**Six-axis spot welding robot with gun and pedestal**

**Who needs it**
- A firm that rents welding cells to car-body suppliers. Units move site several times a year, run two shifts, and are set up by people who don't know them.
- 400 units a year.

**What it is**
- A six-axis robot on its own pedestal, with a C-type servo welding gun and all its cables and hoses. The control cabinet is separate and exists already.

**Work**
- Payload 80 kg, gun included; reach 2,236 mm to the wrist centre.
- Wrist reaches 1.8 m out at any height from 0.5 to 2.0 m above the floor, with no blind sector round the pedestal.
- At least 125 degrees/s on the three main axes and 200 on the three wrist axes.
- Returns to a spot within 0.1 mm.
- Gun: 4 kN at the tips, 75 mm opening, 140 mm throat, 9 kA for 5% of the time.

**Handling and site**
- Under 1,000 kg complete.
- Standing part within 900 x 850 mm of floor, connectors included.
- Lifted by fork tines of 120 x 50 mm.
- Weld spatter, dust and splashes: IP54.
- Running past the end of travel at full speed must not damage the main structure.

**Must fit**
- Tool face ISO 9409-1-80-6-M8, for customers' own guns.
- Electrode caps 16 mm, 1:10 taper, ISO 5830.
- Fleet cabinets: 400 V servo supply, 500 V 1 kHz weld supply.
- Cooling water at 4 bar, G1/2.

**Cost**
- Build cost up to EUR 30,000 without the cabinet.

**Design reasoning**

**What the brief asks of each joint**

The hardest static case is the arm held straight out. I take the centre of the 80 kg at 0.55 m from the wrist centre, 2.47 m from the shoulder axis (A2).

- A2: 80 x 9.81 x 2.47 = 1,940 N m, plus about 2,190 for the arm's own links (estimate), makes 4,130 N m.
- A3, the elbow: 80 x 9.81 x 1.60 = 1,260 N m, plus about 490 for the links (estimate), makes 1,750 N m.
- A5, the wrist bend: 80 x 9.81 x 0.55 = 432 N m.
- A1 turns about an upright axis, so its motor has no weight to hold.

**1. A plain serial arm, with the strength in A2's drive**

A spring or gas balancer would relieve A2, but it adds pivots, a service item and mass, and limits backward travel. I leave it out and size the drive for the whole load. The 26 N m motor gives 26 x 201 x 0.83 = 4,340 N m. Its cycloidal reducer is rated 4,400. To keep the shoulder barrel at 266 mm the reducer is long (191 mm) instead of wide. The price is a unit built to order.

The links are 870 mm from shoulder to elbow and 1,025 along the forearm, which lies 210 above the elbow axis. With the shoulder 320 in front of A1, reach is 320 + 870 + 1,046 = 2,236 mm.

**2. A 700 mm pedestal that also holds the harness**

With the base on the floor, the shoulder would stand at 540 mm and the wrist would reach only 1.56 m out at 2 m height. On 700 mm the shoulder stands at 1,240, near the middle of the working band.

The hollow pedestal solves a second problem. Eleven lines must survive half a turn of A1 either way. Held at the base's underside they would have 250 mm to twist in, or 720 degrees/m. Clamped on the axis low in the pedestal they have 800 mm: 180 / 0.8 = 225 degrees/m, against the 360 that they are made for.

**3. A stop that allows a whole turn**

A fixed 50 mm post against a 42 mm lug at 209 mm radius would cost (50 + 42) / 209 rad, or 25 degrees. So the stop is a dog that swings 20 degrees either way. It strikes square steel tubes, which fold. At about 165 kN (estimate), 28 mm of folding takes 4.6 kJ, the estimated energy at full speed and reach. Each tube is held by one M5 screw, so it can be replaced on site.

**4. Wrist motors over the elbow, shafts through the forearm**

Motors at the wrist would be simpler, but three of 4.6 kg moved 0.91 m outward add 123 N m at A3. They sit over the elbow instead. Each turns one of three nested shafts through 32:64 spur gears.

- A4 and A5: 5.4 x 102 x 0.8 = 440 N m.
- A6: 5.4 x 62 x 0.72 = 240 N m.

Bevel gears turn the drive at the wrist, and a spur pair in the bend body carries A6 past the A5 axis. The A4 and A5 reducer cases each have sixteen M6 screws: 16 x 8 kN x 0.15 x 69 mm = 1,325 N m by friction, above the 1,125 that these reducers bear at start and stop.

**5. Cycloidal reducers and three kinds of axis motor**

The 0.1 mm target and repeated shocks favour cycloidal units with built-in main bearings over planetary ones. For cost, A1 and A3 share one motor and A4 to A6 another. At full axis speed the fastest, A2, turns at 140 / 6 x 201 = 4,690 rpm, within its 5,000.

**6. Iron near the base, aluminium toward the tool**

Every kilogram at the wrist costs 18.8 N m at A2, whose margin is about 210. Eleven kilograms would use it up. So forearm, wrist housing, bend body and cheek are A356 castings, while base, head, lower arm and elbow are ductile iron. Welded links would need many seams and still be machined at every seat. Die-casting tools don't pay at 400 a year. Sand castings with cores suit the cost aim; they get 3 mm of machining stock, and openings for the cores.

**7. The gun's hose outside the forearm**

The forearm's bore is 92 mm and its outer shaft 45, which leaves 23.5 mm all round: no room for a 44 mm hose. The hose runs over the forearm. A spring draws in up to 150 mm of it, pulling with 35 to 195 N.

**8. A gun that is stiff in aluminium and conducts in copper**

Two side frames milled from 6061-T6 plate hold transformer, actuator and fixed arm. Two zirconia pins carry the weld force across the insulated joint. The bent shank sees 4,500 x 85 / 2,141 = 179 MPa at the arm, so it must be age-hardened CuCr1Zr copper; the parts list still says only copper. A laminated link and a stranded shunt carry the current and let the frames spring and the electrode move. Water runs to each cap through a thin tube and returns round it.

**9. Lifting**

Four cast brackets have pockets of 148 x 78 mm. A quarter of 900 kg at 192 mm gives 424 N m. Over half the 40 mm root that is 21 kN, shared by two M16 screws.

**Making**

- Pedestal: plates cut and welded; the top is faced, drilled and tapped afterwards.
- Large housings: sand cast, then milled. Both lower-arm reducer seats are cut in one holding, so that A2 and A3 lie parallel.
- Shafts, barrel, sleeves, tool flange: turned; running seats ground where bearings or seals need it.
- Spur gears: 16MnCr5, hobbed, case hardened, bores ground.
- Sheet brackets and covers: laser cut, folded where needed.
- Gun frames, hangers, arm and holder: milled.
- Bought: motors, reducers, bearings, seals, mitre gears, transformer, gun actuator, connectors, cables.

**Assembly and service**

1. Weld the pedestal; lower the harness on its stay through the top window.
2. Join head, A1 reducer and base; draw the harness through; bolt the base down and fit the A1 motor.
3. Fit the A2 reducer, lower arm and A2 motor, then the elbow with its reducer and motor.
4. Build the forearm with its shafts; fit it and the wrist motors.
5. Build the wrist outward from the roll reducer to the tool flange.
6. Fit the A1 stop, junction boxes, connector plate and brackets.
7. Build the gun, bolt it on, then fit hose and clamps.

The encoder battery comes out on a hatch in the connector plate. A wedge in the 1.5 mm gap frees a worn cap.

**Check against the brief**

- Payload 80 kg: missed as a lasting load. A2 isn't shown to hold it, as its 4,130 of 4,340 N m includes estimated links; a level forearm asks 1,750 N m of an A3 reducer rated 1,600, and A5 has only 8 N m left for the wrist's own weight, so such poses are short duty. The 55 kg gun alone asks about 1,350 at A3. Before release the A3 reducer must be rated above 1,750, and A5, like A4, which bears the same load when the wrist is bent sideways, needs a larger reducer of higher ratio, sized once the wrist's own weight is worked out. Their added mass raises A3's 1,750 and comes off A2's 210 N m, which rests on estimated links, so both axes must be worked out again.
- Reach: met, 2,236 mm.
- Working band: met, 2.08 m at its worst height.
- No blind sector: met, 180 degrees either way.
- Speeds: met, slowest main axis 140 and wrist axis 230 degrees/s. The new A4 and A5 gearing may be 5,000 x 6 / 200 = 150:1 at most.
- Repeatability: to be tested.
- Gun force: met, 4.5 kN in short squeezes; 3 kN lasting.
- Opening and throat: met, 88 mm and, up to the side frames, 157 mm.
- Current: the transformer suits 10 kA for 6% of the time; heating to be tested.
- Mass: not shown; the estimated 900 kg lacks the larger reducers and new stops, which must be added up against the 1,000.
- Floor space: met with the robot's own connectors, 804 x 720 mm; the cable plugs have 96 mm left, to be checked.
- Fork tines: they fit the pockets; the lift itself is to be tested.
- IP54: seals are in place; to be tested.
- Overrun: missed on A2 and A3, whose buffers are meant for peak drive torque and teaching speed only; brakes and controller must do the rest. Missed too on A4 to A6, which have no hard stops. Before release A2 and A3 need folding stops like A1's, and A4 to A6 hard stops, each sized for its axis's full-speed energy, which has to be worked out; some travel may be lost. The model still has the smaller reducers on A3, A4 and A5, and lacks these stops on A2 to A6. A1's tubes are to be tested.
- Tool face: met; its 8 mm pin stands 8 mm out, so a customer's gun needs the matching hole; the buyer must be asked whether all have it. Caps and supplies: met, 16 mm with 1:10 taper, 400 V motors, 500 V medium-frequency transformer. Water: G1/2 inlets, met; circuit at 4 bar: to be tested.
- Build cost: not costed; to be priced against EUR 30,000. Sand castings, shared motors and no balancer serve it.
- Two shifts: life not shown. The reducers' ratings give 6,000 hours, or 375 days of 16; their life in the real cycle and the gun's fatigue must be worked out.
- Setup by newcomers: the connector plate's three electrical connectors differ in size, but both water inlets are alike and need marking. Anchors for the foot's eight holes are still to be sized.

Other weak spots: the A2 reducer's rating needs its supplier's confirmation, and the robot needs this hollow pedestal: over a pit, with its base on the floor, it would miss the working band.

design.py (build123d, millimetres) builds the pieces and their assembly, and ends with product, the parts list, where each made piece names the folder of its shop programs. Its other words: bodies: what moves as one, the first standing still; joins: how the copies of a body hold; joints: a tree, each at 0 in the pose drawn; holds_by: the pair that keeps a setting, or hand, or load; stops: copies that meet at the end of a range; couples: gears, screws, belts and cables; followers: pushed along until they touch; springs: their two ends; cables: drawn only; order: each copy with the way it comes from, and how far; show: about six seconds of the product at work; stands: false if it is held, hung or bolted down; mounted: what a wall, door or bench holds; pushed: stays until it is moved on; yearly: how many are made in a year; spec: the ratings, loads, sizes and flows of such a product; drives: what moves each axis; tools: tool points with their payload; tolerances: datums, sizes and fits that matter, by piece. Part 1 of 5:

FILE: design.py
"""Six-axis spot welding robot, 80 kg payload and 2,236 mm reach, on its pedestal, with a C-type servo gun and dress pack."""

import functools
import math
from bisect import bisect
from itertools import accumulate
from typing import NamedTuple

from build123d import *


X, Y, Z = Vector(1, 0, 0), Vector(0, 1, 0), Vector(0, 0, 1)
STOCK = 3  # machining stock on castings
PITCH = {3: 0.5, 4: 0.7, 5: 0.8, 6: 1, 8: 1.25, 10: 1.5, 12: 1.75, 16: 2, 20: 2.5}
CLEAR = {3: 3.4, 4: 4.5, 5: 5.5, 6: 6.6, 8: 9, 10: 11, 12: 13.5, 16: 17.5, 20: 22}
BEARING_FIT = 0.01  # a bearing's seat is K6: so much under size; shoulders and circlips hold the bearing along its axis
CORD, GLAND = 2, 1.6  # O-rings, and the depth of their recess: 20% squeeze
SINK = {4: 8, 5: 10, 6: 11, 8: 15, 10: 18, 12: 20, 16: 26, 20: 40}  # counterbores
PILOT_PLAY = 0.03  # an h7 pilot in its H7 seat
DOWEL_FIT = 0.012  # an m6 pin is so much over size
DOWEL_SLIP, DOWEL_POSITION = 0.03, 0.03  # a pin's play in the piece that slips over it, and the zone for the barrel's pin holes, which lie far apart
DIAMOND_LAND = 2  # beside a pilot, a pin bears on two lands so wide, and is relieved toward the axis and away from it
EDGE, ROUGH_EDGE = 0.5, 1  # edges that a hand meets are broken: on laser-cut and milled plate, and on cast or plasma-cut rims
TAPER, RUN_OUT = 1 / 10, 3.5  # electrode fits, ISO 1089


# ---------------------------------------------------------------- kinds of feature


def facing(way, x=0, y=0, z=0):
    """A work plane through a point, looking along way."""
    return Plane((x, y, z), x_dir=Y if way.X else X, z_dir=way)


def polar(radius, angle):
    return radius * math.cos(math.radians(angle)), radius * math.sin(math.radians(angle))


def oblong(length, width, radius=0, u=0, v=0):
    return [(u + a * length / 2, v + b * width / 2, radius)[: 3 if radius else 2] for a, b in ((-1, -1), (1, -1), (1, 1), (-1, 1))]


def spots(plane, *points):
    return [Plane(plane.from_local_coords(p), x_dir=plane.x_dir, z_dir=plane.z_dir) for p in points]


def ring(plane, circle, count, start=0, cluster=(0,)):
    """Spots on a bolt circle, singly or in clusters."""
    return spots(plane, *(polar(circle / 2, start + 360 * k / count + a) for k in range(count) for a in cluster))


def grid(plane, us, vs):
    return spots(plane, *((u, v) for u in us for v in vs))


def flipped(plane):
    return Plane(plane.origin, x_dir=plane.x_dir, z_dir=-plane.z_dir)


class Holes(NamedTuple):
    """Drilled from each spot downward. end: "point", "flat", "through", or "mouth" for the countersink alone; over: metal above the spot that the drill takes too."""

    spots: list
    d: float
    depth: float
    end: str = "through"
    over: float = 0
    tap: float = 0
    thread: float = 0
    reamed: bool = False


class Seat(NamedTuple):
    """A milled round recess, or with no depth a faced circle. lead: chamfer at its mouth; cored: cast with stock in it."""

    spot: Plane
    d: float
    depth: float = 0
    lead: float = 0
    cored: bool = False
    over: float = STOCK + 1


class Pad(NamedTuple):
    """A raised face, milled flat."""

    spot: Plane
    length: float
    width: float
    over: float = STOCK + 1


class Back(NamedTuple):
    """The back of a flange, where its screws bear, faced from the bore outward. The spot lies on it and looks toward the joint face."""

    spot: Plane
    d: float
    bore: float


class Rim(NamedTuple):
    """The broken edge round a face: a diameter, or rounded corners. The spot lies on the face and looks toward the cutter's spindle; under: the face looks away from it."""

    spot: Plane
    d: float = 0
    corners: list = ()
    under: bool = False
    size: float = ROUGH_EDGE


class Slot(NamedTuple):
    """A round-ended pocket along the spot's x: a keyway or a gear room."""

    spot: Plane
    length: float
    width: float
    depth: float


class Pocket(NamedTuple):
    """A shallow recess inside rounded corners."""

    spot: Plane
    corners: list
    depth: float


class Taper(NamedTuple):
    """A 1:10 socket, d across at its mouth, with a drilled run-out."""

    spot: Plane
    d: float
    depth: float

    def drilled(self):
        return Holes([self.spot], self.d - TAPER * self.depth, self.depth + RUN_OUT, "point")


class Dowels(NamedTuple):
    """Pins across a joint, m6 in H7 in one piece; the other slips over them. The spots lie on its face and look out of the piece that they are sunk in."""

    d: int
    length: int
    spots: list
    sunk: float

    def seen(self, place):
        return self._replace(spots=[Plane(place.inverse() * s.location) for s in self.spots])

    def under(self, through=0):
        return [Holes(self.spots, self.d, through or self.sunk + 1, "through" if through else "point", reamed=True)]

    def over(self, through=0, gap=0, slip=DOWEL_SLIP):
        return Dowels(self.d + slip, self.length, [flipped(s.offset(gap)) for s in self.spots], self.length - self.sunk - gap + 0.5).under(through)


class Washer(NamedTuple):
    """Hardened, and captive on its screw."""

    d: float
    thick: float
    kind: str = "washer"


# Heads that would press aluminium, copper or insulation too hard lie on these. M6 is tightened to 8 kN, M8 to 24 and M10 to 36:
# 100, 175 and 165 MPa under the plain sizes.
WASHERS = {6: Washer(12, 1.6), 8: Washer(16, 1.6), 10: Washer(20, 2)}
WIDE_WASHER = Washer(18, 2)  # M8 on sand castings: 125 MPa
SPRING_WASHER = Washer(18, 2, "conical spring washer DIN 6796")  # M8 at 18 kN in the weld circuit, 95 MPa; it follows the copper as that settles
THIN_WASHER = Washer(18, 1.6)  # the small size for M10, and the large one for M6


class Bolts(NamedTuple):
    """A joint of class 12.9 screws, set with thread locker. The spots lie where the threads begin and look toward the heads; grip reaches from there to under the head."""

    size: int
    length: int
    spots: list
    grip: float
    washer: Washer = None

    @property
    def face(self):
        return round(self.grip - (self.washer.thick if self.washer else 0), 2)

    def seen(self, place):
        """The same joint in the coordinates of a piece that stands at place."""
        return self.moved(place.inverse())

    def moved(self, *places):
        return self._replace(spots=[Plane(place * s.location) for place in places for s in self.spots])

    def some(self, first, last):
        return self._replace(spots=self.spots[first:last])

    def heads(self):
        return [s.offset(self.grip).location for s in self.spots]

    def clear(self, top=None, bottom=0, sunk=0):
        top = self.face if top is None else top
        return (self.sunk(sunk, top) if sunk else []) + [Holes([s.offset(top) for s in self.spots], CLEAR[self.size], top - bottom)]

    def from_below(self, top=None):
        """The clearance holes, drilled from the joint face."""
        return [Holes([flipped(s) for s in self.spots], CLEAR[self.size], top or self.face)]

    def sunk(self, over, top=None, d=None):
        return [Holes([s.offset(top or self.face) for s in self.spots], d or (self.washer.d + 2 if self.washer else SINK[self.size]), 0, "flat", over)]

    def tapped(self, through=0):
        pitch = PITCH[self.size]
        thread = through or math.ceil(self.length - self.grip + 1.5 * pitch)
        return [Holes(self.spots, self.size - pitch, through or math.ceil(thread + 2 * pitch), "through" if through else "point", tap=self.size, thread=thread)]


class Turned(NamedTuple):
    """A lathe piece along z from start: steps (diameter, to z) outside and inside, and circlip grooves (diameter, from z, to z)."""

    start: float
    outside: list
    inside: list = ()
    grooves: list = ()
    inner_grooves: list = ()
    chamfer: float = 0.5
    cones: tuple = ()  # the steps that end at these z slope from the diameter before
    cove: tuple = ()  # a round groove: diameter at its root, z, radius


class Gear(NamedTuple):
    """A keyed spur gear: teeth from z = 0 to width, then a hub (diameter, to z)."""

    module: float
    teeth: int
    width: float
    bore: float
    keyway: tuple
    hub: tuple = ()

    @property
    def length(self):
        return self.hub[1] if self.hub else self.width

    def blank(self):
        return Turned(0, [(self.module * (self.teeth + 2), self.width)] + [self.hub] * bool(self.hub), [(self.bore, self.length)], chamfer=0.3)


class Motor(NamedTuple):
    """An AC servo with its flange face on z = 0 and its shaft toward +z."""

    flange: float
    plate: float
    spigot: float
    circle: float
    screw: int
    length: float
    shaft: float
    reach: float
    key: tuple  # width, height over the shaft, length
    end_screw: int
    cap: tuple  # encoder: diameter, height
    stator: float
    rotor: float


class Reducer(NamedTuple):
    """A two-stage cycloidal reducer with its output face on z = 0 and its body below; depths are measured from that face."""

    length: float
    carrier: float
    nose: tuple  # output flange: diameter, depth
    body: float
    flange: tuple  # case flange: diameter, from, to
    bore: float  # 0 where the output face is capped
    seal: float  # depth of the O-ring on the case's pilot
    ratio: int
    tail: tuple = ()  # where the case's far end is turned down: diameter, length


class Strip(NamedTuple):
    """Sheet with parallel bends: straight lengths, and the angles between them."""

    thickness: float
    radius: float
    lengths: list
    angles: list


def legs(strip):
    """A plane on the underside of each straight of a bent strip, at its start; the strip runs along x and folds toward z."""
    here, planes = Location(), []
    for length, angle in zip(strip.lengths, [*strip.angles, 0]):
        planes.append(Plane(here))
        centre = strip.radius + strip.thickness if angle > 0 else -strip.radius
        here = here * Pos(length, 0, centre) * Rot(0, -angle, 0) * Pos(0, 0, -centre)
    return planes


def ports(*at, depth=12, end="through", over=0, thread=11):
    """M10 x 1 ports for grease plugs and water fittings."""
    return [Holes(at, 18, 0, "flat", over)] * bool(over) + [Holes(at, 9, depth, end, tap=10, thread=min(depth, thread))]


def on_side(joint, way):
    """Those screws or dowels of a joint that look along way."""
    return joint._replace(spots=[s for s in joint.spots if s.z_dir.dot(way) > 0])


def gauge_hole(spot, depth, end="point", d=8):
    """One of a pair across a joint, which a pin or a bridge gauge lines up at the joint's MASTER angle."""
    return Holes([spot], d, depth, end, reamed=True)


def gland(spot, bore):
    """The recess for an O-ring between two faces."""
    return Seat(spot, bore + 2 * CORD + 1, GLAND, over=0)


def countersunk(*holes):
    """The holes, and the breaking of their upper edges."""
    return [*holes, *(Holes([s.offset(h.over) for s in h.spots], h.d, EDGE, "mouth") for h in holes)]


def rims(spot, thickness, **shape):
    """Both edges of a plate or flange."""
    return [Rim(spot, **shape), Rim(spot.offset(-thickness), under=True, **shape)]


def ring_groove(d, at):
    """The groove for an O-ring in a pilot."""
    return d - 2 * GLAND, at - 0.7 * CORD, at + 0.7 * CORD


# ---------------------------------------------------------------- skeleton; each link looks along its -x

PEDESTAL_H = 700
SHOULDER_H, SHOULDER_OUT, LOWER_ARM, ELBOW_UP, FOREARM, FLANGE_OUT = 540, 320, 870, 210, 1025, 175
POSE = {"A1": -10, "A2": -53, "A3": 7, "A4": 0, "A5": -120, "A6": 6}
RANGE = {"A1": (-180, 180), "A2": (-90, 155), "A3": (-80, 90), "A4": (-205, 205), "A5": (-120, 120), "A6": (-180, 180)}
MASTER = {"A1": 0, "A2": -60, "A3": 0, "A4": 0, "A5": 0, "A6": 0}  # where the encoders are set


def arm_at(angle):
    return Pos(-SHOULDER_OUT, 0, SHOULDER_H) * Rot(0, -angle, 0)


def elbow_at(angle):
    return Pos(0, 0, LOWER_ARM) * Rot(0, angle, 0)


BASE = Pos(0, 0, PEDESTAL_H)
HEAD = BASE * Rot(0, 0, POSE["A1"])
ARM = HEAD * arm_at(POSE["A2"])
ELBOW = ARM * elbow_at(POSE["A3"])
ALONG = facing(X).location  # z runs back along the forearm from the wrist centre: a "station"
STATIONS = Pos(-FOREARM, 0, ELBOW_UP) * ALONG
FORE = ELBOW * STATIONS
WRIST = ELBOW * Pos(-FOREARM, 0, ELBOW_UP) * Rot(POSE["A4"], 0, 0)
BEND = WRIST * Rot(0, POSE["A5"], 0)
TOOL = BEND * Rot(POSE["A6"], 0, 0)


def shoulder(way, y):
    return facing(way, -SHOULDER_OUT, y, SHOULDER_H)


def station(way, s):
    return facing(way, s - FOREARM, 0, ELBOW_UP)


# ---------------------------------------------------------------- drives

# The motors work their air gaps at 23 kPa and run to 5,000 rpm. The main ones have the IEC 60072 flange F165.
MAIN_MOTOR = Motor(150, 16, 130, 165, 10, 140, 24, 55, (8, 3, 32), 8, (72, 28), 132, 90)
A2_MOTOR = MAIN_MOTOR._replace(length=155)
WRIST_MOTOR = Motor(90, 10, 80, 100, 6, 120, 16, 38, (5, 2, 25), 5, (60, 24), 72, 49)
A1_REDUCER = Reducer(95, 260, (260, 6), 310, (360, 53, 75), 72, 84, 33)
A2_REDUCER = Reducer(191, 180, (180, 8), 220, (264, 8, 26), 27, 36, 200, (210, 30))  # a long unit with wide discs and cranks, as A2 has no balancer
A3_REDUCER = Reducer(104, 160, (160, 8), 202, (238, 38, 56), 27, 66, 156)
A4_REDUCER = Reducer(85, 96, (118, 16), 120, (152, 16, 30), 30, 38, 51)
A5_REDUCER = Reducer(52, 96, (96, 6), 120, (152, 30, 44), 0, 48, 51)
A6_REDUCER = Reducer(48, 72, (96, 15), 96, (124, 15, 27), 0, 34, 31)
INPUTS = {  # each reducer's input gear: steps (diameter, from z, to z)
    "A1": [(100, -109, -30), (112, -70, -60)],
    "A2": [(40, -32, 23), (46, -20, -16), (26, 11 - A2_REDUCER.length, -32)],
    "A3": [(40, -120, -65), (46, -82, -78), (26, -65, -6)],
    "A4": [(56, -95, -30), (62, -60, -56)],
    "A5": [(25, -77, -56), (32, -56, -8), (38, -30, -26)],
    "A6": [(12, -66, -49), (20, -49, -8), (26, -30, -26)],
}
SWIVEL_GEARS = (2.5, 20, 80)  # module, pinion, centre gear
WRIST_GEARS = (1.5, 32, 64)  # module, motor pinion, shaft wheel
CHEEK_GEARS = (1.5, 56, 56)
BIG_MITRE, SMALL_MITRE = (2, 30, 11), (1.5, 24, 8)  # module, teeth, face; the shims that set their backlash are not drawn
BACKLASH = 0.1
SWIVEL_CENTRES, WRIST_CENTRES, CHEEK_CENTRES = (m * (a + b) / 2 for m, a, b in (SWIVEL_GEARS, WRIST_GEARS, CHEEK_GEARS))
KEYS = {12: (4, 2.5, 1.8), 25: (5, 3, 2.3), 40: (5, 2.5, 2.8)}  # shaft: DIN 6885 width, depth in shaft, in hub; the tubes take smaller keys than solid shafts
KEY_L, KEY_SIDES = 12, {12: (1, -1), 25: (1,), 40: (1,)}  # square-ended; in pairs on the small shafts: 67 MPa at rated torque, 120 at peak
CIRCLIPS = {12: (11.5, 1, 1.8, 3.3), 25: (23.9, 1.2, 3, 4.4), 40: (37.5, 1.75, 4.4, 6)}  # DIN 471 groove, thickness, width, lug
O_RINGS = {"Deck": 76, "Carrier": 56, "Wrist motor": 76, "Forearm": 123, "Plate": 80, "Neck": 81, "Cartridge": 38, "Shank": 15}  # bores
MOTOR_RING = (125, 2.5)  # under the A1 motor's spigot
BORE_CLIPS = {47: (48.2, 1.5, 2.3), 52: (53.5, 1.5, 2.3)}  # snap rings SB, which have no lugs: groove, thickness, width
BUFFERS, BUFFER_STUD = {"A2": (50, 20), "A3": (36, 14)}, (10, 14)  # diameter, height; they are pressed squarely between cast lugs


def buffer_threads(*seats):
    return Bolts(*BUFFER_STUD, seats, 0).tapped()


def motor_bolts(motor, length):
    return Bolts(motor.screw, length, ring(facing(-Z), motor.circle, 4, 45), motor.plate)


def groove(d, at, way=1):
    """The circlip groove beside a hub's face."""
    across, thick = (CIRCLIPS | BORE_CLIPS)[d][:2]
    return across, *sorted((at, at + way * (thick + 0.1)))


def meshed(gears, line, phase=0):
    """How far the first gear is turned to mesh with the second, from which it lies in direction line."""
    return line + 180 - (180 - (line - phase) * gears[2]) % 360 / gears[1]


# ---------------------------------------------------------------- pedestal and base

PEDESTAL_TOP, PEDESTAL_CORNER, PEDESTAL_STOCK = (520, 480, 28), 25, 2  # it is faced, drilled and tapped after welding
PEDESTAL_FOOT = (760, 720, 20)
PEDESTAL_NECK, PEDESTAL_FLARE, PEDESTAL_WALL = (400, 394), 6, 8  # inside at the top; degrees; plate. The seams, 5 wide, pass between the base's bolts
WALL_SLANT = (PEDESTAL_H - PEDESTAL_TOP[2] - PEDESTAL_FOOT[2] - PEDESTAL_WALL * polar(1, PEDESTAL_FLARE)[1]) / polar(1, PEDESTAL_FLARE)[0]
SIDE_TOP = PEDESTAL_NECK[0] + 2 * PEDESTAL_WALL  # the sides cover the ends' edges
PEDESTAL_TOP_AT = Pos(0, 0, -PEDESTAL_TOP[2])
PEDESTAL_PORT = (50, (190, 270))  # cable hole in each side: diameter, place
ANCHORS = (340, 320, 24)
EARTH_LUG_L, EARTH_LUG_T, EARTH_WASHER_T = 24, 2, 0.7  # each lug lies on a toothed washer, on a face that is masked from the coat
EARTH_BOLT = Bolts(6, 10, [Plane.XY], EARTH_LUG_T + EARTH_WASHER_T)
FOOT_EARTH = Pos(170, 325, PEDESTAL_FOOT[2])
FOOT_THREADS = EARTH_BOLT.moved(FOOT_EARTH).tapped(PEDESTAL_FOOT[2])
TOP_RIMS = rims(facing(Z, z=PEDESTAL_TOP[2]), PEDESTAL_TOP[2], corners=oblong(*PEDESTAL_TOP[:2], PEDESTAL_CORNER))

FOOT_X, FOOT_Y, FOOT_H = (-255, 262), 180, 33
DRUM_R = 204
DRUM = [(0, 20), (177, 20), (180, 50, 60), (DRUM_R, 140, 40), (DRUM_R, 160 + STOCK), (0, 160 + STOCK)]
DRUM_ROOM = [(0, 79 + STOCK), (160, 79 + STOCK, 10), (181, 114, 10), (186, 140, 40), (187, 170), (0, 170)]  # the wall is even up to the rim, so that the rim is fed
FRONT_ROOM = [(-213, -20, 5), (-158, -20, 5), (-160, 62, 20), (-197, 106, 10), (-198, 122, 5), (-212, 122, 5)]
DRUM_TOP, DECK = 160, (53, 75)
FRONT_BLOCK = (-235, 170, 140)  # face, width, height
FRONT_COVER, FRONT_COVER_AT = (156, 106, 3), facing(-X, FRONT_BLOCK[0], 0, 80)
BOX_X, BOX_W, BOX_Z, BOX_NECK, BOX_WALL, BOX_CORNER = (250, 390), 330, (12, 195), 216, 14, 10
PANEL = (318, 172, 6)
PANEL_AT = facing(X, BOX_X[1], 0, sum(BOX_Z) / 2)
SLEEVE = Turned(DECK[0], [(68.08, DECK[1] - GLAND), (70, 246)], [(60, 246)], chamfer=0.8)
A1_AT = facing(-Z, z=DECK[1]).location
CLAMP_BORE, CLAMP_H, CLAMP_W, CLAMP_L, CLAMP_SCREWS, CLAMP_EAR = 50, 32, 24, 90, 38, 12
CLAMP_LINER = Turned(-CLAMP_W - 3, [(CLAMP_BORE + 6, 3)], [(35, 3)], [(CLAMP_BORE, -CLAMP_W, 0)])  # squeezed on the arm's lines, which pack to 36.5
TRUNK_LINER = CLAMP_LINER._replace(inside=[(40, 3)])  # squeezed on all eleven lines, which pack to 42
# The lines are robot cables and hoses, made for a lasting twist of 360 degrees a metre either way.
HARNESS = {  # each line's diameter, its place in the bundle below A1 and above it, and its grommet in the entry frame
    "shoulder power": (14, (13, -5.5), (20.5, -5), (-42, -10)),
    "shoulder encoders": (9, (-16, 3), (-20.5, 4.5), (-42, 10)),
    "elbow power": (16, (9, 9), (10, 3.5), (-21, -10)),
    "elbow encoders": (11, (-3, 15), (0, 13), (-21, 10)),
    "weld U": (10, (-4.5, -6.5), (-8.5, -10.5), (0, -10)),
    "weld V": (10, (-4.5, 4.5), (-3.5, 2.5), (21, -10)),
    "weld earth": (9, (-12, 11), (-11.5, 8), (42, -10)),
    "gun motor": (9, (-4, -16), (0.5, -14), (42, 10)),
    "gun signals": (8, (2.5, -1), (1, -5.5), (21, 10)),
    "flow": (10, (-14.5, -6.5), (-13, -1.5), None),
    "return": (10, (5.5, -15), (9, -9.5), None),
}
# They go down into the pedestal, turn, and rise along A1 from a clamp at the foot of a stay, so that A1's twist spreads over that whole length.
TWIST_L, TRUNK_BEND, DROP_CLAMP_Z = 800, 70, -130  # on the axis; the radius of the turn; the clamp on the way down
TWIST_TOP = SLEEVE.outside[-1][1] + 4
TWIST_CLAMP_Z, DROP_X = TWIST_TOP - TWIST_L - CLAMP_W / 2, 2 * TRUNK_BEND
STAY_T, STAY_R, STAY_W, STAY_FOOT, STAY_ROOT, STAY_MARGIN = 8, 10, 96, 46, 20, 20  # the margin lies above and below a clamp's screws
STAY = Strip(STAY_T, STAY_R, [STAY_FOOT, STAY_ROOT], [-90])
STAY_AT = Pos(0, -CLAMP_H - STAY_T - STAY_R - STAY_FOOT) * Rot(0, 0, 90)
STAY_UPPER, STAY_LOWER = -DROP_CLAMP_Z - STAY_R, -TWIST_CLAMP_Z - STAY_R  # from the bend to each clamp
STAY_CLAMPS = [legs(STAY)[1].location * Pos(*at, STAY_T) * Rot(0, 0, 90) for at in ((STAY_UPPER, -DROP_X), (STAY_LOWER, 0))]
STAY_ARM = [(STAY_UPPER + side * STAY_MARGIN, -STAY_W / 2 - reach, 6) for side, reach in ((-1, 0), (-1, DROP_X), (1, DROP_X), (1, 0))]
STAY_LEG = [(STAY_ROOT, -STAY_W / 2), *STAY_ARM, *((STAY_LOWER + STAY_MARGIN, side * STAY_W / 2, 6) for side in (-1, 1)), (STAY_ROOT, STAY_W / 2)]
STAY_BOLTS = Bolts(8, 20, grid(Plane.XY, [16], (-28, 28)), STAY_T)
TRUNK_WINDOW = oblong(DROP_X + STAY_W + 8, 2 * (CLAMP_H + STAY_T + STAY_R + 2), 12, DROP_X / 2)  # in the pedestal's top: it passes the stay with the lines clamped to it
ENTRY, ENTRY_WINDOW = (147, 58, 17), (112, 40)  # it seals the connector box, and takes any pull off the connectors
ENTRY_AT = facing(X, 277, 0, 76)
PASSAGE = [(100, -12), (BOX_X[0], -12), (BOX_X[0], 142, 10), (198, 142, 10), (194, 96, 30), (160, 52, 40), (100, 48)]  # open below, so that it drains
WATER_INLETS = grid(facing(Y, 226, BOX_NECK / 2), [0], (-120, -80))  # outside the connector box
INLET = (27, 15, 46)  # hexagon, its height, and the shank, which reaches through the wall into the open passage
INLET_PORT, WATER_HOSE = (20.96, 1.814, 11), 10  # G1/2, ISO 228: diameter, pitch, depth
HOSE_NUT, HOSE_SOCKET = (19, 15), 7  # DIN 2353, size 10 L: hexagon and length; depth of the socket and of the nut's hold
DOG_PIVOT, DOG, DOG_SWING = facing(Z, 340, 0, 185), (115, 50, 30), 20  # A1's stop swings between two buffers, so that the head makes a whole turn
# The buffers are square tubes that fold at 165 kN, and are changed after an overrun: 28 mm of it take the 4.6 kJ of full speed and reach
CRUSH_W, CRUSH_WALL, CRUSH_R, CRUSH_L, CRUSH_LEVER = 30, 4, 6, 50, 97
CRUSH_AT = [DOG_PIVOT.location * Rot(0, 0, -side * DOG_SWING) * Pos(-CRUSH_LEVER, side * DOG[1] / 2, -1) * Rot(0, 0, side * 90) for side in (1, -1)]  # x runs from the dog to a cast cheek
CRUSH_BOLT = Bolts(5, 12, [facing(Z, CRUSH_L - 9)], CRUSH_WALL)
CRUSH_CUTS = [*CRUSH_BOLT.from_below(), Holes([s.offset(CRUSH_W) for s in CRUSH_BOLT.spots], 9, CRUSH_WALL)]
DOG_WELL = [(29, -29, 26), (29, 29, 26), (2, 29), (-104, 112, 6), (-145, 112), (-145, -112), (-104, -112, 6), (2, -29)]  # room for the dog's swing and overrun
BOX_ROOF, DOG_BOSS = 25, 25  # the box's roof under the stop, and the boss under the screw's shoulder
DOG_SCREW, DOG_PLAY = (25, 50, 20, 27), 0.5  # ISO 7379: shoulder and its length, thread and its length
DOG_SEAT = DOG_PIVOT.offset(DOG[2] + DOG_PLAY - DOG_SCREW[1])
DOG_CUTS = [Seat(facing(Z, z=DOG[2]), DOG_SCREW[0], DOG[2] + 0.5, 0.5, over=0)]
A1_GAUGE_X = -221

CLAMP_BOLTS = Bolts(6, 50, grid(Plane.XY, (-CLAMP_SCREWS, CLAMP_SCREWS), [0]), CLAMP_H + CLAMP_EAR)
LONG_CLAMP_BOLTS = CLAMP_BOLTS._replace(length=55)  # in iron and aluminium
BASE_BOLTS = Bolts(20, 55, [s for x, y in ((-225, 118), (-180, 150), (180, 142), (225, 142)) for s in grid(Plane.XY, [x], (-y, y))], 34)
A1_CARRIER_BOLTS = Bolts(16, 45, ring(facing(-Z, z=DECK[1]), 200, 8, 22.5), DECK[1] - DECK[0])
PANEL_BOLTS = Bolts(6, 16, grid(PANEL_AT, (-148, 0, 148), (-76, 76)), PANEL[2])
BOND_BOLT = Bolts(8, 16, [facing(Z, -195, -212)], WASHERS[8].thick, WASHERS[8])  # for the cell's earth strap
PEDESTAL_FACE = Pad(facing(Z, z=PEDESTAL_TOP[2]), PEDESTAL_TOP[0] + 4, PEDESTAL_TOP[1] + 4)
PEDESTAL_CUTS = [PEDESTAL_FACE, *BASE_BOLTS.seen(PEDESTAL_TOP_AT).tapped(PEDESTAL_TOP[2]), *BOND_BOLT.seen(PEDESTAL_TOP_AT).tapped(), *STAY_BOLTS.moved(STAY_AT).seen(PEDESTAL_TOP_AT).tapped()]
FRONT_BOLTS = Bolts(6, 12, grid(FRONT_COVER_AT, (-68, 0, 68), (-44, 44)), FRONT_COVER[2])
ENTRY_BOLTS = Bolts(5, 25, grid(ENTRY_AT, (-65, 65), (-16, 16)), ENTRY[2])
BASE_EARTH = ENTRY_AT.location * Pos(0, 40)
BASE_JIG = [
    *FRONT_BOLTS.tapped(),
    Holes(WATER_INLETS, 14.5, 24, tap=16, thread=24),
    gauge_hole(facing(Z, A1_GAUGE_X, 0, FRONT_BLOCK[2]), 10),
    Holes(grid(facing(Z, z=FOOT_H), [-230], (-156, 156)), 12, FOOT_H, reamed=True),  # for the user's knock pins
]
BASE_CUTS = [
    *(Pad(facing(-Z, x), length, 2 * FOOT_Y + 10) for x, length in ((-187, 146), (176, 182))),
    Seat(facing(-Z, z=DECK[0]), 236),
    Seat(facing(Z, z=DRUM_TOP), 414),
    Rim(facing(Z, z=DRUM_TOP), 2 * DRUM_R),
    Seat(facing(Z, z=DECK[1] + 4), 316),
    Seat(facing(Z, z=DECK[1] + 4), A1_REDUCER.carrier, 4, 1),
    gland(facing(Z, z=DECK[1]), O_RINGS["Deck"]),
    Seat(facing(Z, z=DECK[1] - GLAND), 68, 22, 0.5, over=0),
    Pad(PANEL_AT, BOX_W + 6, 190),
    Rim(PANEL_AT, corners=oblong(BOX_W, BOX_Z[1] - BOX_Z[0], BOX_CORNER)),
    *BASE_BOLTS.from_below(31),
    *BASE_BOLTS.sunk(4, 31),
    *A1_CARRIER_BOLTS.clear(),
    *PANEL_BOLTS.tapped(),
    Pad(Plane(ENTRY_AT.location * Pos(0, 10)), ENTRY[0] + 14, ENTRY[1] + 34),
    *ENTRY_BOLTS.tapped(),
    *EARTH_BOLT.moved(BASE_EARTH).tapped(),
    Seat(DOG_PIVOT, DOG[1] + 6),
    Seat(DOG_PIVOT, DOG_SCREW[0], DOG_SCREW[1] - DOG[2] - DOG_PLAY, 0.3),
    *Bolts(*DOG_SCREW[2:], [DOG_SEAT], 0).tapped(DOG_BOSS),
    *(Pocket(Plane(at).offset(CRUSH_W + 1), oblong(CRUSH_L + 10, CRUSH_W + 16, 7, CRUSH_L / 2 - 5), CRUSH_W + 1) for at in CRUSH_AT),
    *CRUSH_BOLT.moved(*CRUSH_AT).tapped(),
]

# Connector plate, in its own plane
ROBOT_PLUG, WELD_PLUG, GUN_PLUG = (-40, -35), (70, -35), (70, 35)
WELD_THREAD, GUN_THREAD, WATER_THREAD = 32, 25, 16  # so that none fits another's place
PLUG_BOLTS = Bolts(4, 10, grid(facing(Z, *ROBOT_PLUG, PANEL[2]), (-65, 65), (-16, 16)), 4)  # bulkhead housing, size 24 B
PANEL_EARTH = Pos(120, 42, PANEL[2])
BOARD, BOARD_HOLES, BOARD_AT, STANDOFF = (80, 56, 1.6), (35, 23), (-86, 30), 8
BOARD_SOCKET, BOARD_CELL = (26, -14), 8
HATCH, HATCH_AT = (110, 84, 6), Pos(*BOARD_AT, PANEL[2])  # the board comes out on it for a change of cell
HATCH_BOLTS = Bolts(4, 10, grid(Plane.XY, (-48, 48), (-35, 35)), HATCH[2])
BOARD_PLACE = facing(-Z, z=-STANDOFF).location
BOARD_BOLTS = Bolts(3, 6, grid(Plane.XY, *((-v, v) for v in BOARD_HOLES)), BOARD[2]).moved(BOARD_PLACE)
STANDOFFS = [s.offset(-STANDOFF) for s in BOARD_BOLTS.spots]
PANEL_THREADS = [*PLUG_BOLTS.tapped(PANEL[2]), *EARTH_BOLT.moved(PANEL_EARTH).tapped(PANEL[2]), *HATCH_BOLTS.moved(HATCH_AT).tapped(PANEL[2])]
HATCH_CUTS = [*HATCH_BOLTS.clear(), *Bolts(3, 6, STANDOFFS, 0).tapped(HATCH[2])]

# ---------------------------------------------------------------- turning head

TABLE = [(0, 147), (180, 147), (180, 163), (196, 163), (196, 192, 5), (188, 198, 4), (186, 237, 12), (0, 237)]
TABLE_SEAT, TABLE_TOP = 150, 240
# height, front, rear, outer face, inner face, fullness along and across, swell of the inner face
HEAD_ROWS = [
    (205, -120, 105, -138, -62, 2.6, 2.6, 0),
    (236, -175, 118, -182, -66, 2.6, 2.6, 0),
    (268, -245, 118, -222, -105, 3, 2.8, 25),
    (296, -345, 110, -262, -185, 3.5, 3, 95),
    (308, -420, 104, -278, -208, 4, 3, 112),
    (335, -452, 98, -293, -222, 5, 3.4, 110),
    (375, -464, 92, -300, -225, 6, 3.6, 70),
    (415, -452, 88, -302, -225, 7, 3.6, 22),
    (455, -444, 86, -302, -225, 7, 3.6, 0),
    (490, -444, 72, -302, -225, 7, 3.6, 0),
    (540, -449, 12, -302, -225, 7, 3.6, 0),
    (590, -439, -58, -302, -225, 6, 3.6, 0),
    (630, -412, -145, -301, -225, 5, 3.6, 0),
    (651, -384, -222, -297, -227, 4, 3.4, 0),
    (664, -350, -276, -287, -231, 3, 3, 0),
    (668, -334, -302, -274, -238, 2.5, 2.5, 0),
]
HEAD_ROOM = [(330, -120, -10, -240, -190, 2.5, 2.5, 20), (370, -150, 40, -268, -180, 3, 3, 25), (450, -198, 56, -277, -170, 4, 4, 0), (520, -204, 6, -277, -170, 4, 4, 0), (575, -212, -78, -274, -170, 3.5, 3.5, 0), (606, -204, -150, -260, -175, 2.5, 2.5, 0)]
HEAD_HOLLOW = [(241, -118, 76, -146, -94, 2.6, 2.6, 0), (268, -180, 88, -190, -129, 3, 2.8, 25), (296, -240, 86, -224, -203, 3.5, 3, 87), (314, -300, 80, -238, -220, 4, 3, 98), (334, -380, 76, -264, -248, 4, 3, 111), (375, -396, 70, -281, -263, 5, 3, 82), (402, -400, 62, -280, -262, 5, 3, 46), (436, -424, 40, -273, -256, 5, 3, 18)]
HEAD_CURL, HEAD_SWELL = (-120, 205, 60), (-300, 170)  # the wall curls in from x, over a length, by so much; the swell rises from x over a length
BARREL_R, HEAD_FACE, A2_FACE, A2_MOTOR_FACE, MOTOR_WELL = 133, -222, -228, -258, 224
HEAD_BARREL = [(0, -STOCK), (BARREL_R, -STOCK), (BARREL_R, 82, 22), (0, 82)]
NOSE, NOSE_ROOT, NOSE_R = (-458, -218, 372), (-414, -290, 370), 56
NOSE_CAP = Turned(0, [(2 * NOSE_R - 2, 13)], [(9, 4), (15, 13)], chamfer=1)
LEAD_HOLE = (-197, 398, 52)
LEAD_COLLAR = 110  # cast round that hole from wall to wall, where the two prop the shoulder
SWIVEL_LINE = 70
A1_MOTOR_AT = facing(-Z, *polar(SWIVEL_CENTRES, SWIVEL_LINE), TABLE_TOP).location * Rot(0, 0, -SWIVEL_LINE)
A2_MOTOR_AT = shoulder(Y, A2_MOTOR_FACE).location * Rot(0, 0, 90)
A2_AT = shoulder(-Y, A2_FACE).location
NEAR_LIFTS = [Pos(x, -245, 288) for x in (-178, 98)]
FAR_LIFTS = [Pos(x, 248, 288) * Rot(0, 0, 180) for x in (-125, 60)]
LIFT_AT = NEAR_LIFTS + FAR_LIFTS
FAR_PAD, FAR_FLANGE = 66, 28
FAR_BOSS = [(150, -71), (22, -71, 20), (-STOCK, -24, 3), (-STOCK, 21, 3), (FAR_FLANGE, 21, 3)]  # from the side
FAR_BACKS = [(112, -52, 20), (150, -52)], [(FAR_FLANGE, -49, 2), (150, -49)]  # the second passes under the A1 motor
SWIVEL_LUG_R, SWIVEL_LUG_H = 242, 45  # it meets the dog flat on either flank
SWIVEL_LUG = [(-r, side * ((DOG_PIVOT.origin.X - r) * polar(1, DOG_SWING)[1] - DOG[1] / 2) / polar(1, DOG_SWING)[0], 2) for r, side in ((176, 1), (SWIVEL_LUG_R, 1), (SWIVEL_LUG_R, -1), (176, -1))]
A2_STRIKES = [facing(X, 99, -112, 300), facing(-X, -106, -140, 200)]  # pads on the arm's flanks
A2_BUFFERS = [flipped(Plane(arm_at(end) * pad.offset(BUFFERS["A2"][1]).location)) for end, pad in zip(RANGE["A2"], A2_STRIKES)]
ZERO_PIN_R, ZERO_PAD_R = 142, 152
HEAD_EARTH = Pos(-66, 56, TABLE_TOP) * Rot(0, 0, 100)
WALL_BOSS = facing(-Y, -25, -301, 421)  # for the user's fittings
LIFT_ROOT, LIFT_T = (112, 42, 40), 40
LIFT_BOSSES = [(-57, -STOCK, 3), (57, -STOCK, 3), (57, 70, 3), (-57, 70, 3)], [(-57, -STOCK, 3), (57, -STOCK, 3), (57, 44, 20), (-8, 116, 10), (-57, 100, 3)]
LIFT_FRAME = (-192, 92, 176, 106, 14)  # fork pocket: centre y, z, length, height, wall
LIFT_WEB = [(-10, -18), (-85, -18, 20), (-108, -24, 10), (-235, 0, 20), (-272, 48), (-110, 48), (-80, 42, 30), (-48, 18, 20), (-10, 18)]
LIFT_EYE = [(-160, 138), (-262, 138), (-216, 226, 26)], [(-186, 143, 3), (-238, 143, 3), (-215, 190, 12)]
POST_AT = Pos(-128, 0, TABLE_TOP)
POST = Strip(6, 8, [46, 190], [90])
POST_W = 90


def bracket_seats(places, height, through=0):
    return [*(Pad(Plane(at * facing(-Y).location), LIFT_ROOT[0] + 8, height) for at in places), *LIFT_BOLTS.moved(*places).tapped(through)]


A1_CASE_BOLTS = Bolts(12, 45, ring(facing(-Z, z=TABLE_SEAT), 335, 16, 0), 22)
A1_MOTOR_BOLTS = motor_bolts(MAIN_MOTOR, 30).moved(A1_MOTOR_AT)
A2_MOTOR_BOLTS = motor_bolts(A2_MOTOR, 30).moved(A2_MOTOR_AT)
A2_CARRIER_BOLTS = Bolts(12, 35, ring(shoulder(-Y, A2_FACE), 154, 4, 0, (-33, -16.5, 0, 16.5, 33)), 17)
NOSE_BOLT = Bolts(8, 20, [facing(Y, *NOSE)], 4)
LIFT_BOLTS = Bolts(16, 65, grid(facing(-Y), (-36, 36), [0]), LIFT_ROOT[1] - 2)
POST_BOLTS = Bolts(8, 20, grid(facing(Z), (-22, 22), [14]), POST.thickness)
HEAD_PORTS = spots(facing(Z, z=TABLE_TOP - 5), (122, -2), (-70, 104))  # each gear room has an inlet and an outlet
HEAD_JIG = [
    *buffer_threads(*A2_BUFFERS),
    *Bolts(8, 10, [WALL_BOSS], 0).tapped(),
    gauge_hole(facing(-Z, A1_GAUGE_X, 0, DOG_PIVOT.origin.Z), SWIVEL_LUG_H, "through"),
    gauge_hole(facing(-Y, -SHOULDER_OUT, -286, SHOULDER_H + ZERO_PIN_R), 56, "through"),
]
HEAD_CUTS = [
    Seat(facing(-Z, z=TABLE_SEAT), 366),
    Seat(facing(-Z, z=TABLE_SEAT), A1_REDUCER.body, 22, 1, True),
    Seat(facing(Z, z=TABLE_TOP - 3), 90, 10, 1),
    Seat(facing(Z, z=TABLE_TOP - 13), 74, 26, over=0),
    Seat(flipped(Plane(A1_MOTOR_AT)), 202),
    Seat(flipped(Plane(A1_MOTOR_AT)), MAIN_MOTOR.spigot, 6, 1),
    Seat(flipped(Plane(A1_MOTOR_AT)).offset(-6), 58, 63, over=0),
    Seat(Plane(POST_AT * Pos(0, 28, 0)), 112),
    Seat(shoulder(Y, HEAD_FACE), 2 * BARREL_R + 4),
    Seat(shoulder(Y, HEAD_FACE), A2_REDUCER.carrier, HEAD_FACE - A2_FACE, 1),
    gland(shoulder(Y, A2_FACE), O_RINGS["Carrier"]),
    Seat(shoulder(Y, A2_FACE), 50, 16, over=0),
    Seat(facing(Y, *NOSE), 2 * NOSE_R + 10),
    Seat(shoulder(-Y, A2_MOTOR_FACE), 204),
    Seat(shoulder(-Y, A2_MOTOR_FACE), A2_MOTOR.spigot, 6, 1),
    Seat(shoulder(-Y, A2_MOTOR_FACE + 6), 62, 11, 1, over=0),
    Holes(A1_CASE_BOLTS.spots, 10.25, 52, "point", tap=12, thread=26),
    *A1_MOTOR_BOLTS.tapped(),
    *A2_MOTOR_BOLTS.tapped(),
    *A2_CARRIER_BOLTS.clear(sunk=13),
    *NOSE_BOLT.tapped(),
    *bracket_seats(NEAR_LIFTS, LIFT_ROOT[2] + 4),
    *POST_BOLTS.moved(POST_AT).tapped(),
    *ports(*HEAD_PORTS, depth=30, over=4),
    Seat(Plane(HEAD_EARTH), 32),
    *EARTH_BOLT.moved(HEAD_EARTH).tapped(),
]
FAR_CUTS = bracket_seats(FAR_LIFTS[:1], FAR_PAD) + bracket_seats(FAR_LIFTS[1:], FAR_PAD, FAR_FLANGE)
LIFT_CUTS = [Pad(facing(Y), LIFT_ROOT[0] + 8, LIFT_ROOT[2] + 8), *LIFT_BOLTS.from_below(), *LIFT_BOLTS.sunk(3)]

# ---------------------------------------------------------------- lower arm, along its z

ARM_FACE, ARM_TOP_FACE, A3_FACE, ARM_TOP_R = -202, -43, -8, 116
A3_RECESS = facing(-Y, 0, A3_FACE - 5, LOWER_ARM)  # the floor round the carrier's pilot
# height, left, right, half depth, fullness
ARM_ROWS = [(0, -212, -72, BARREL_R - 3, 6), (70, -203, -70, 122, 6), (150, -194, -66, 106, 6), (260, -178, -52, 97, 6.5), (450, -140, -18, 91, 6.5), (560, -106, 6, 86, 6), (650, -60, 24, 86, 5.5), (740, -44, 38, 97, 5), (810, -44, 43, 106, 5), (LOWER_ARM, -44, 44, ARM_TOP_R - 3, 5)]
A2_ROOF = A2_FACE + A2_REDUCER.length + 4 - ARM_FACE  # the depth of the A2 reducer's room
A2_LEDGE, A2_BACK = A2_ROOF - A2_REDUCER.tail[1], A2_ROOF + 21
A2_ROOM = [(0, 10), (104, 10), (112, 19), (112, A2_LEDGE - 3), (108, A2_LEDGE + 1), (108, A2_ROOF, 3), (0, A2_ROOF)]
ARM_BARREL = [(0, -STOCK), (BARREL_R, -STOCK), (BARREL_R, A2_LEDGE + 6, 14), (109, A2_BACK, 14), (0, A2_BACK)]
ARM_WELL = (82, 22)  # over the A3 reducer's screws: radius, floor
ARM_WALL = 14

WINDOWS = [facing(-Y, 0, -106, 530), facing(Y, 0, -62, 270)]  # core openings
WINDOW_D, COVER_D, COVER_T = 60, 96, 3
ARM_CLAMPS = [facing(Y, *at).location for at in ((-48, -22, 185), (-37, -10, 470))]
STOP_AT = elbow_at(65) * Pos(142, -84, 0)  # A3's upper stop: x points away from the axis, and z at the elbow's lug
STOP_LUG = [(-19, -20, 4), (19, -20, 4), (19, 20, 4), (-7, 20, 4)]  # its inner face slopes away from the elbow's flank
ARM_BUFFER = Plane(STOP_AT).offset(-STOP_LUG[0][1])
ELBOW_BUFFER = facing(-Z, -203, 6, 84)  # A3's lower stop, under the gear case
ARM_STRIKE = Plane(elbow_at(RANGE["A3"][0]) * ELBOW_BUFFER.offset(BUFFERS["A3"][1]).location)

A2_CASE_BOLTS = Bolts(10, 160, ring(facing(Y, y=ARM_FACE), 244, 18), A2_LEDGE + 4)  # their heads bear beyond the ledge of the reducer's room
A2_STEP_D, A2_STEP_L = 11.5, 100  # their holes are drilled from both ends, wider from the joint face
A3_CARRIER_BOLTS = Bolts(16, 50, ring(facing(Y, 0, A3_FACE, LOWER_ARM), 120, 3, 90, (-30, 0, 30)), 27)
COVER_BOLTS = Bolts(5, 10, ring(Plane.XY, 80, 3, 90), COVER_T)
ARM_BACK = facing(Y, 0, ARM_FACE + A2_BACK - 4, 30)
ARM_EARTH = ARM_BACK.location * Pos(-20, -36)
ARM_BOSS = facing(-Y, 33, -165, 367)  # for the user's fittings
ARM_PORTS = [*spots(ARM_BACK, (0, 30), (36, -30)), facing(Y, 0, ARM_WELL[1] - STOCK, LOWER_ARM)]
ARM_JIG = [
    *buffer_threads(ARM_BUFFER),
    *Bolts(8, 10, [ARM_BOSS], 0).tapped(),
    gauge_hole(Plane(Rot(0, MASTER["A2"], 0) * facing(-Y, 0, -199, ZERO_PIN_R).location), 20),
    gauge_hole(facing(X, ARM_TOP_R, -20, LOWER_ARM), 8),
]
ARM_CUTS = [
    Seat(facing(-Y, y=ARM_FACE), 2 * BARREL_R + 10, over=12),
    Seat(facing(-Y, y=ARM_FACE), A2_REDUCER.body, 20, 1, True),
    Seat(facing(-Y, 0, ARM_TOP_FACE, LOWER_ARM), 2 * ARM_TOP_R + 6),
    Seat(A3_RECESS, A3_REDUCER.carrier + 24),
    Seat(A3_RECESS, A3_REDUCER.carrier, 5, 1),
    gland(facing(-Y, 0, A3_FACE, LOWER_ARM), O_RINGS["Carrier"]),
    *(Seat(window, COVER_D + 6, over=40) for window in WINDOWS),
    *(Pad(Plane(at), CLAMP_L + 16, CLAMP_W + 16) for at in ARM_CLAMPS),
    Seat(ARM_BACK, 120, over=7),
    Holes([flipped(s) for s in A2_CASE_BOLTS.spots], A2_STEP_D, A2_STEP_L, "point"),
    *A2_CASE_BOLTS.sunk(A2_BACK - A2_CASE_BOLTS.grip, d=17),
    *A2_CASE_BOLTS.clear(bottom=A2_STEP_L),
    *A3_CARRIER_BOLTS.clear(sunk=4),
    *COVER_BOLTS.moved(*(w.location for w in WINDOWS)).tapped(),
    *LONG_CLAMP_BOLTS.moved(*ARM_CLAMPS).tapped(),
    *EARTH_BOLT.moved(ARM_EARTH).tapped(),
    *ports(*ARM_PORTS[:2], depth=19),
    *ports(ARM_PORTS[2], depth=28, over=6),
]

# ---------------------------------------------------------------- elbow housing

ELBOW_R, ELBOW_FACE, A3_MOTOR_FACE, ELBOW_LINE = 120, -64, -138, 135
# along the line to the gear case: outer face, inner face, upper flank, lower flank, fullness
ELBOW_ROWS = [(0, -154, -60, -ELBOW_R, ELBOW_R, 9), (50, -153, -61, -110, 120, 9), (100, -151, -63, -80, 120, 9), (180, -146, -62, -28, 119, 8), (230, -140, -30, 8, 115, 7), (275, -131, 15, 16, 104, 5), (320, -121, 0, 0, 66, 3.5), (360, -92, -10, -22, 18, 2.5)]
ELBOW_ROOM = [(-126, -12, 8), (-250, 114, 12), (-196, 142, 12), (-118, 128, 30), (-66, 115, 8), (-112, 58, 30)]
CASE_FRONT, CASE_REAR = 745, 840  # stations of the gear case's faces
PLATE_D, PLATE_FLOOR, PLATE_BACK = 120, 737, 754  # the bearing plate's rim; its back stays 3 short of the A4 pinion
CASE_ROWS = [(CASE_FRONT - STOCK, -104, 104, 104, 2), (760, -110, 105, 105, 2.1), (790, -124, 108, 108, 3), (820, -129, 109, 109, 4), (CASE_REAR + STOCK, -129, 109, 109, 4.5)]
A3_AT = facing(Y, y=A3_FACE).location
A3_MOTOR_AT = facing(Y, y=A3_MOTOR_FACE).location * Rot(0, 0, -150)
WRIST_LINES = {"A4": 180, "A5": 45, "A6": -45}  # round the forearm's axis
WHEEL_AT, WHEEL_W = {"A4": 758, "A5": 781, "A6": 800.1}, 14  # stations
WRIST_MOTOR_AT = {a: STATIONS * facing(-Z, *polar(WRIST_CENTRES, line), CASE_REAR).location * Rot(0, 0, {"A4": 180, "A5": -90, "A6": 0}[a]) for a, line in WRIST_LINES.items()}
ELBOW_STRIKE = elbow_at(RANGE["A3"][1]).inverse() * ARM_BUFFER.offset(BUFFERS["A3"][1]).location
ELBOW_LUG = [(-36, 0), (18, 0, 3), (18, 20, 8), (-62, 50)]
OUTRIGGER_AT = Pos(-272, 18, 330)
OUTRIGGER, OUTRIGGER_W = Strip(8, 10, [58, 334, 52], [72, -72]), 96
GUARD_AT = facing(Y, -215, 114, ELBOW_UP)
GUARD = [(-22, -50, 8), (120, -105, 20), (300, -105, 15), (300, 105, 15), (120, 105, 20), (-22, 50, 8)]
GUARD_T = 6

A3_CASE_BOLTS = Bolts(8, 25, ring(facing(Y, y=ELBOW_FACE), 220, 18), 9)
A3_MOTOR_BOLTS = motor_bolts(MAIN_MOTOR, 30).moved(A3_MOTOR_AT)
WRIST_MOTOR_BOLTS = motor_bolts(WRIST_MOTOR, 20).moved(*WRIST_MOTOR_AT.values())
FOREARM_BOLTS = Bolts(8, 30, ring(station(-X, CASE_FRONT), 176, 4, 45, (-20, 0, 20)), 20, WIDE_WASHER)
OUTRIGGER_BOLTS = Bolts(8, 20, grid(facing(Z), [24], (-32, 0, 32)), OUTRIGGER.thickness)
GUARD_BOLTS = Bolts(8, 16, grid(GUARD_AT, [0], (-24, 0, 24)), GUARD_T)
ELBOW_PORTS = [facing(X, CASE_REAR - FOREARM, y, ELBOW_UP + z) for y, z in ((-36, 62), (-10, -70))] + [Plane(A3_MOTOR_AT * facing(-Z, 0, 82.5).location)]
ELBOW_EARTH = GUARD_AT.location * Pos(-38, -14) * Rot(0, 0, -90)
ELBOW_JIG = [*buffer_threads(ELBOW_BUFFER), gauge_hole(facing(X, ELBOW_R + 1, -98), 10)]
ELBOW_CUTS = [
    Seat(facing(Y, y=ELBOW_FACE), 2 * ELBOW_R + 8, over=6),
    Seat(facing(Y, y=ELBOW_FACE), A3_REDUCER.body, 50, 1, True),
    Seat(facing(-Y, y=A3_MOTOR_FACE), 200),
    Seat(facing(-Y, y=A3_MOTOR_FACE), MAIN_MOTOR.spigot, 6, 1),
    Seat(facing(-Y, y=A3_MOTOR_FACE + 6), 62, 11, 1, over=0),
    Seat(facing(-Y, y=A3_MOTOR_FACE + 17), 50, 8, over=0),
    Seat(station(-X, CASE_FRONT), 216),
    Seat(station(-X, CASE_FRONT), PLATE_D, PLATE_BACK - CASE_FRONT + 1, 1, True),
    Seat(station(-X, 817), 40),
    Seat(station(-X, 817), 28, 14, 0.5),
    *(Pad(flipped(Plane(at)), WRIST_MOTOR.flange + 2, WRIST_MOTOR.flange + 2, 14) for at in WRIST_MOTOR_AT.values()),
    *(Seat(flipped(Plane(at)), WRIST_MOTOR.spigot, 4 + GLAND, 0.5) for at in WRIST_MOTOR_AT.values()),
    *(Seat(flipped(Plane(at)).offset(-5), 54, CASE_REAR + 5 - int(WHEEL_AT[a]), over=0) for a, at in WRIST_MOTOR_AT.items()),
    Pad(Plane(OUTRIGGER_AT * Pos(30, 0, 0)), 70, OUTRIGGER_W + 10),
    Pad(Plane(GUARD_AT.location * Pos(-14, 0)), 82, 90),
    *EARTH_BOLT.moved(ELBOW_EARTH).tapped(),
    *A3_CASE_BOLTS.tapped(),
    *A3_MOTOR_BOLTS.tapped(),
    *WRIST_MOTOR_BOLTS.tapped(),
    *FOREARM_BOLTS.tapped(),
    *OUTRIGGER_BOLTS.moved(OUTRIGGER_AT).tapped(),
    *GUARD_BOLTS.tapped(),
    *ports(*ELBOW_PORTS[:2], depth=24, over=4),
    *ports(ELBOW_PORTS[2], depth=24),
]

# ---------------------------------------------------------------- forearm and its three shafts, along the stations

FOREARM_FRONT, BARREL_SEAL, BARREL_FRONT, ROLL_FACE = 280, 272, 190, 160
FRONT_BACK, REAR_BACK = 291, CASE_FRONT - FOREARM_BOLTS.face  # the backs of the forearm's flanges
FRONT_FLANGE, REAR_FLANGE = 156, 200  # their diameters
FOREARM_SKIN = [(FRONT_FLANGE / 2, FOREARM_FRONT - STOCK), (FRONT_FLANGE / 2, FRONT_BACK + STOCK, 1), (58, FRONT_BACK + STOCK, 5), (58, 570, 20), (66, 590, 20), (66, REAR_BACK - STOCK, 10), (REAR_FLANGE / 2, REAR_BACK - STOCK, 2), (REAR_FLANGE / 2, CASE_FRONT + STOCK)]
FOREARM_ROOM = [(46, FOREARM_FRONT - 60), (46, 575), (53, 595), (53, 690), (39, 716), (39, CASE_FRONT + 60)]
GUIDE_H, GUIDE_BOSS = 112, (655, 96, 40)  # over the axis; station, length, width
BARREL_PILOT, BARREL_SEAT = 109.9, 110.06  # loose, since the dowels locate the barrel
BARREL = Turned(BARREL_FRONT, [(FRONT_FLANGE, FOREARM_FRONT), (BARREL_PILOT, FOREARM_FRONT + 4)], [(A4_REDUCER.body + 0.06, 248), (62, BARREL_SEAL), (48, FOREARM_FRONT + 4)], chamfer=1)
# The bearing plate is screwed to the floor of its seat in the forearm, and its ground rim is the pilot into the elbow
PLATE_SPIGOT, PLATE_FRONT, PLATE_RING, PLATE_SEAL = 84, 727, 731, 733
BEARING_PLATE = Turned(
    PLATE_FRONT,
    [(PLATE_SPIGOT - 0.1, PLATE_FLOOR), (PLATE_D - PILOT_PLAY, PLATE_BACK), (80, WHEEL_AT["A4"] - 1)],
    [(62, PLATE_SEAL + 8), (48, 745), (52 - BEARING_FIT, WHEEL_AT["A4"] - 1)],
    [ring_groove(PLATE_SPIGOT, PLATE_RING)],
    [groove(52, 752)],
)
TAIL_BEARING = 818  # on the inner shaft; it floats in the elbow
SHIM = 1  # picked in steps of 0.1 at assembly, for 0.1 of end play in the inner shaft
OUTER_SEAT, MIDDLE_SEAT = 753, 784  # from here on each tube holds a lip seal and a needle cup, N6, for the shaft inside it
FRONT_CUPS, CUP_W = (30, 62), 10  # two HK1210 carry the inner shaft's overhung gear, the second under the rear neck bearing
OUTER_SHAFT = Turned(227, [(39.98, 256), (45, 745), (40, 778)], [(30, OUTER_SEAT), (31.98, 778)], [groove(40, WHEEL_AT["A4"] + WHEEL_W)])
MIDDLE_SHAFT = Turned(29, [(25, 74), (28, 746), (25, 798)], [(15.98, FRONT_CUPS[1] + CUP_W), (14, MIDDLE_SEAT), (15.98, 798)], [groove(25, 33, -1), groove(25, WHEEL_AT["A5"], -1), groove(25, WHEEL_AT["A5"] + WHEEL_W)], chamfer=0.4)
INNER_SHAFT = Turned(11, [(12, 830)], [], [groove(12, 14, -1), groove(12, WHEEL_AT["A6"] + WHEEL_W), groove(12, TAIL_BEARING, -1), groove(12, TAIL_BEARING + 8)])
SHAFT_KEYS = {"A4": (40, 240, 765), "A5": (25, 42, 788), "A6": (12, 21, 807)}  # diameter, stations
WHEEL_SPACER = Turned(752, [(45, 758)], [(40.1, 758)], chamfer=0.3)
SWIVEL_PINION = Gear(*SWIVEL_GEARS[:2], 18, MAIN_MOTOR.shaft, (8, 3.3), (40, 52))
PINIONS = {a: Gear(*WRIST_GEARS[:2], WHEEL_W + 2, WRIST_MOTOR.shaft, (5, 2.3), (28, CASE_REAR - 4 - int(at))) for a, at in WHEEL_AT.items()}
WHEELS = {a: Gear(*WRIST_GEARS[::2], WHEEL_W, d, KEYS[d][::2]) for a, (d, *_) in SHAFT_KEYS.items()}
SWIVEL_WASHER, PINION_WASHER = (32, 4), (22, 3)  # they hold the pinions on the motor shafts
A4_AT = facing(-Z, z=ROLL_FACE).location

# Each flange that reacts A4 or A5, 1,125 N m at most, holds 1,325 by friction, and 2,000 more by two round dowels or 1,300 by two diamond pins
CASE_CIRCLE, CASE_SCREWS, CASE_DOWEL = 138, 16, Dowels(8, 24, [], 13)
BARREL_BOLTS = Bolts(6, 25, ring(facing(Z, z=FOREARM_FRONT), 142, CASE_SCREWS, 180 / CASE_SCREWS), FRONT_BACK - FOREARM_FRONT + WASHERS[6].thick, WASHERS[6])
A4_CASE_BOLTS = Bolts(6, 25, ring(facing(-Z, z=BARREL_FRONT), CASE_CIRCLE, CASE_SCREWS, 180 / CASE_SCREWS), 14)
A4_DOWELS = CASE_DOWEL._replace(spots=ring(facing(-Z, z=BARREL_FRONT), CASE_CIRCLE, 2))
BARREL_DOWELS = CASE_DOWEL._replace(spots=ring(facing(Z, z=FOREARM_FRONT), CASE_CIRCLE, 2, 90))
PLATE_BOLTS = Bolts(6, 20, ring(facing(Z, z=PLATE_FLOOR), 102, 4, 45), 9)
PLATE_CUTS = PLATE_BOLTS.clear(sunk=PLATE_BACK - PLATE_FLOOR - PLATE_BOLTS.grip)
GUIDE_AT = facing(Y, 0, GUIDE_H, GUIDE_BOSS[0]).location * Rot(0, 0, -90)
GUIDE_T = 6
GUIDE_BOLTS = Bolts(10, 25, grid(Plane.XY, (-30, 0, 30), [0]), GUIDE_T)
BARREL_PORTS = ports(*(facing(X * way, 78 * way, 0, 257) for way in (-1, 1)), depth=48)
BARREL_JIG = [*BARREL_PORTS, gauge_hole(facing(Y, 0, 78, 200), 10, d=6)]
BARREL_PAD = Pocket(facing(-Y, 0, -78, 262), oblong(14, 14, 2.5), 1)  # a square, faced spot for a level
BARREL_CUTS = [BARREL_PAD, *BARREL_BOLTS.tapped(), *A4_CASE_BOLTS.tapped(), *A4_DOWELS.under(), *BARREL_DOWELS.under(), *BARREL_JIG]
FOREARM_CUTS = [
    Seat(facing(Z, z=CASE_FRONT), 206),
    gland(facing(Z, z=CASE_FRONT), O_RINGS["Forearm"]),
    Seat(facing(Z, z=CASE_FRONT - GLAND), PLATE_D, CASE_FRONT - GLAND - PLATE_FLOOR, 0.5, over=0),
    Seat(facing(Z, z=PLATE_FLOOR), PLATE_SPIGOT, PLATE_FLOOR - PLATE_FRONT + 1, 1, over=0),
    Back(facing(Z, z=REAR_BACK), REAR_FLANGE, 156),
    *rims(facing(Z, z=CASE_FRONT), CASE_FRONT - REAR_BACK, d=REAR_FLANGE),
    Seat(facing(-Z, z=FOREARM_FRONT), 162),
    Seat(facing(-Z, z=FOREARM_FRONT), BARREL_SEAT, 5, 1),
    Pad(Plane(GUIDE_AT), GUIDE_BOSS[1] + 10, GUIDE_BOSS[2] + 10),
    Back(facing(-Z, z=FRONT_BACK), FRONT_FLANGE, 128),
    *rims(facing(-Z, z=FOREARM_FRONT), FRONT_BACK - FOREARM_FRONT, d=FRONT_FLANGE),
    *BARREL_BOLTS.from_below(),
    *BARREL_DOWELS.over(BARREL_BOLTS.face + STOCK),
    *PLATE_BOLTS.tapped(),
    *FOREARM_BOLTS.seen(STATIONS).from_below(),
    *GUIDE_BOLTS.moved(GUIDE_AT).tapped(),
]

# ---------------------------------------------------------------- wrist

NECK_BACK = 144
NECK = [(0, 0), (41, 0), (42, NECK_BACK - STOCK, 2), (60, NECK_BACK - STOCK, 1), (60, ROLL_FACE + STOCK), (0, ROLL_FACE + STOCK)]
WRIST_LEFT, WRIST_RIGHT = -50, 62
CROSS = [(0, WRIST_LEFT - STOCK), (46, WRIST_LEFT - STOCK), (47, 14, 20), (66, 28, 10), (78, 46, 8), (78, WRIST_RIGHT + STOCK), (0, WRIST_RIGHT + STOCK)]
NECK_BLEND = 10  # all round the neck's root
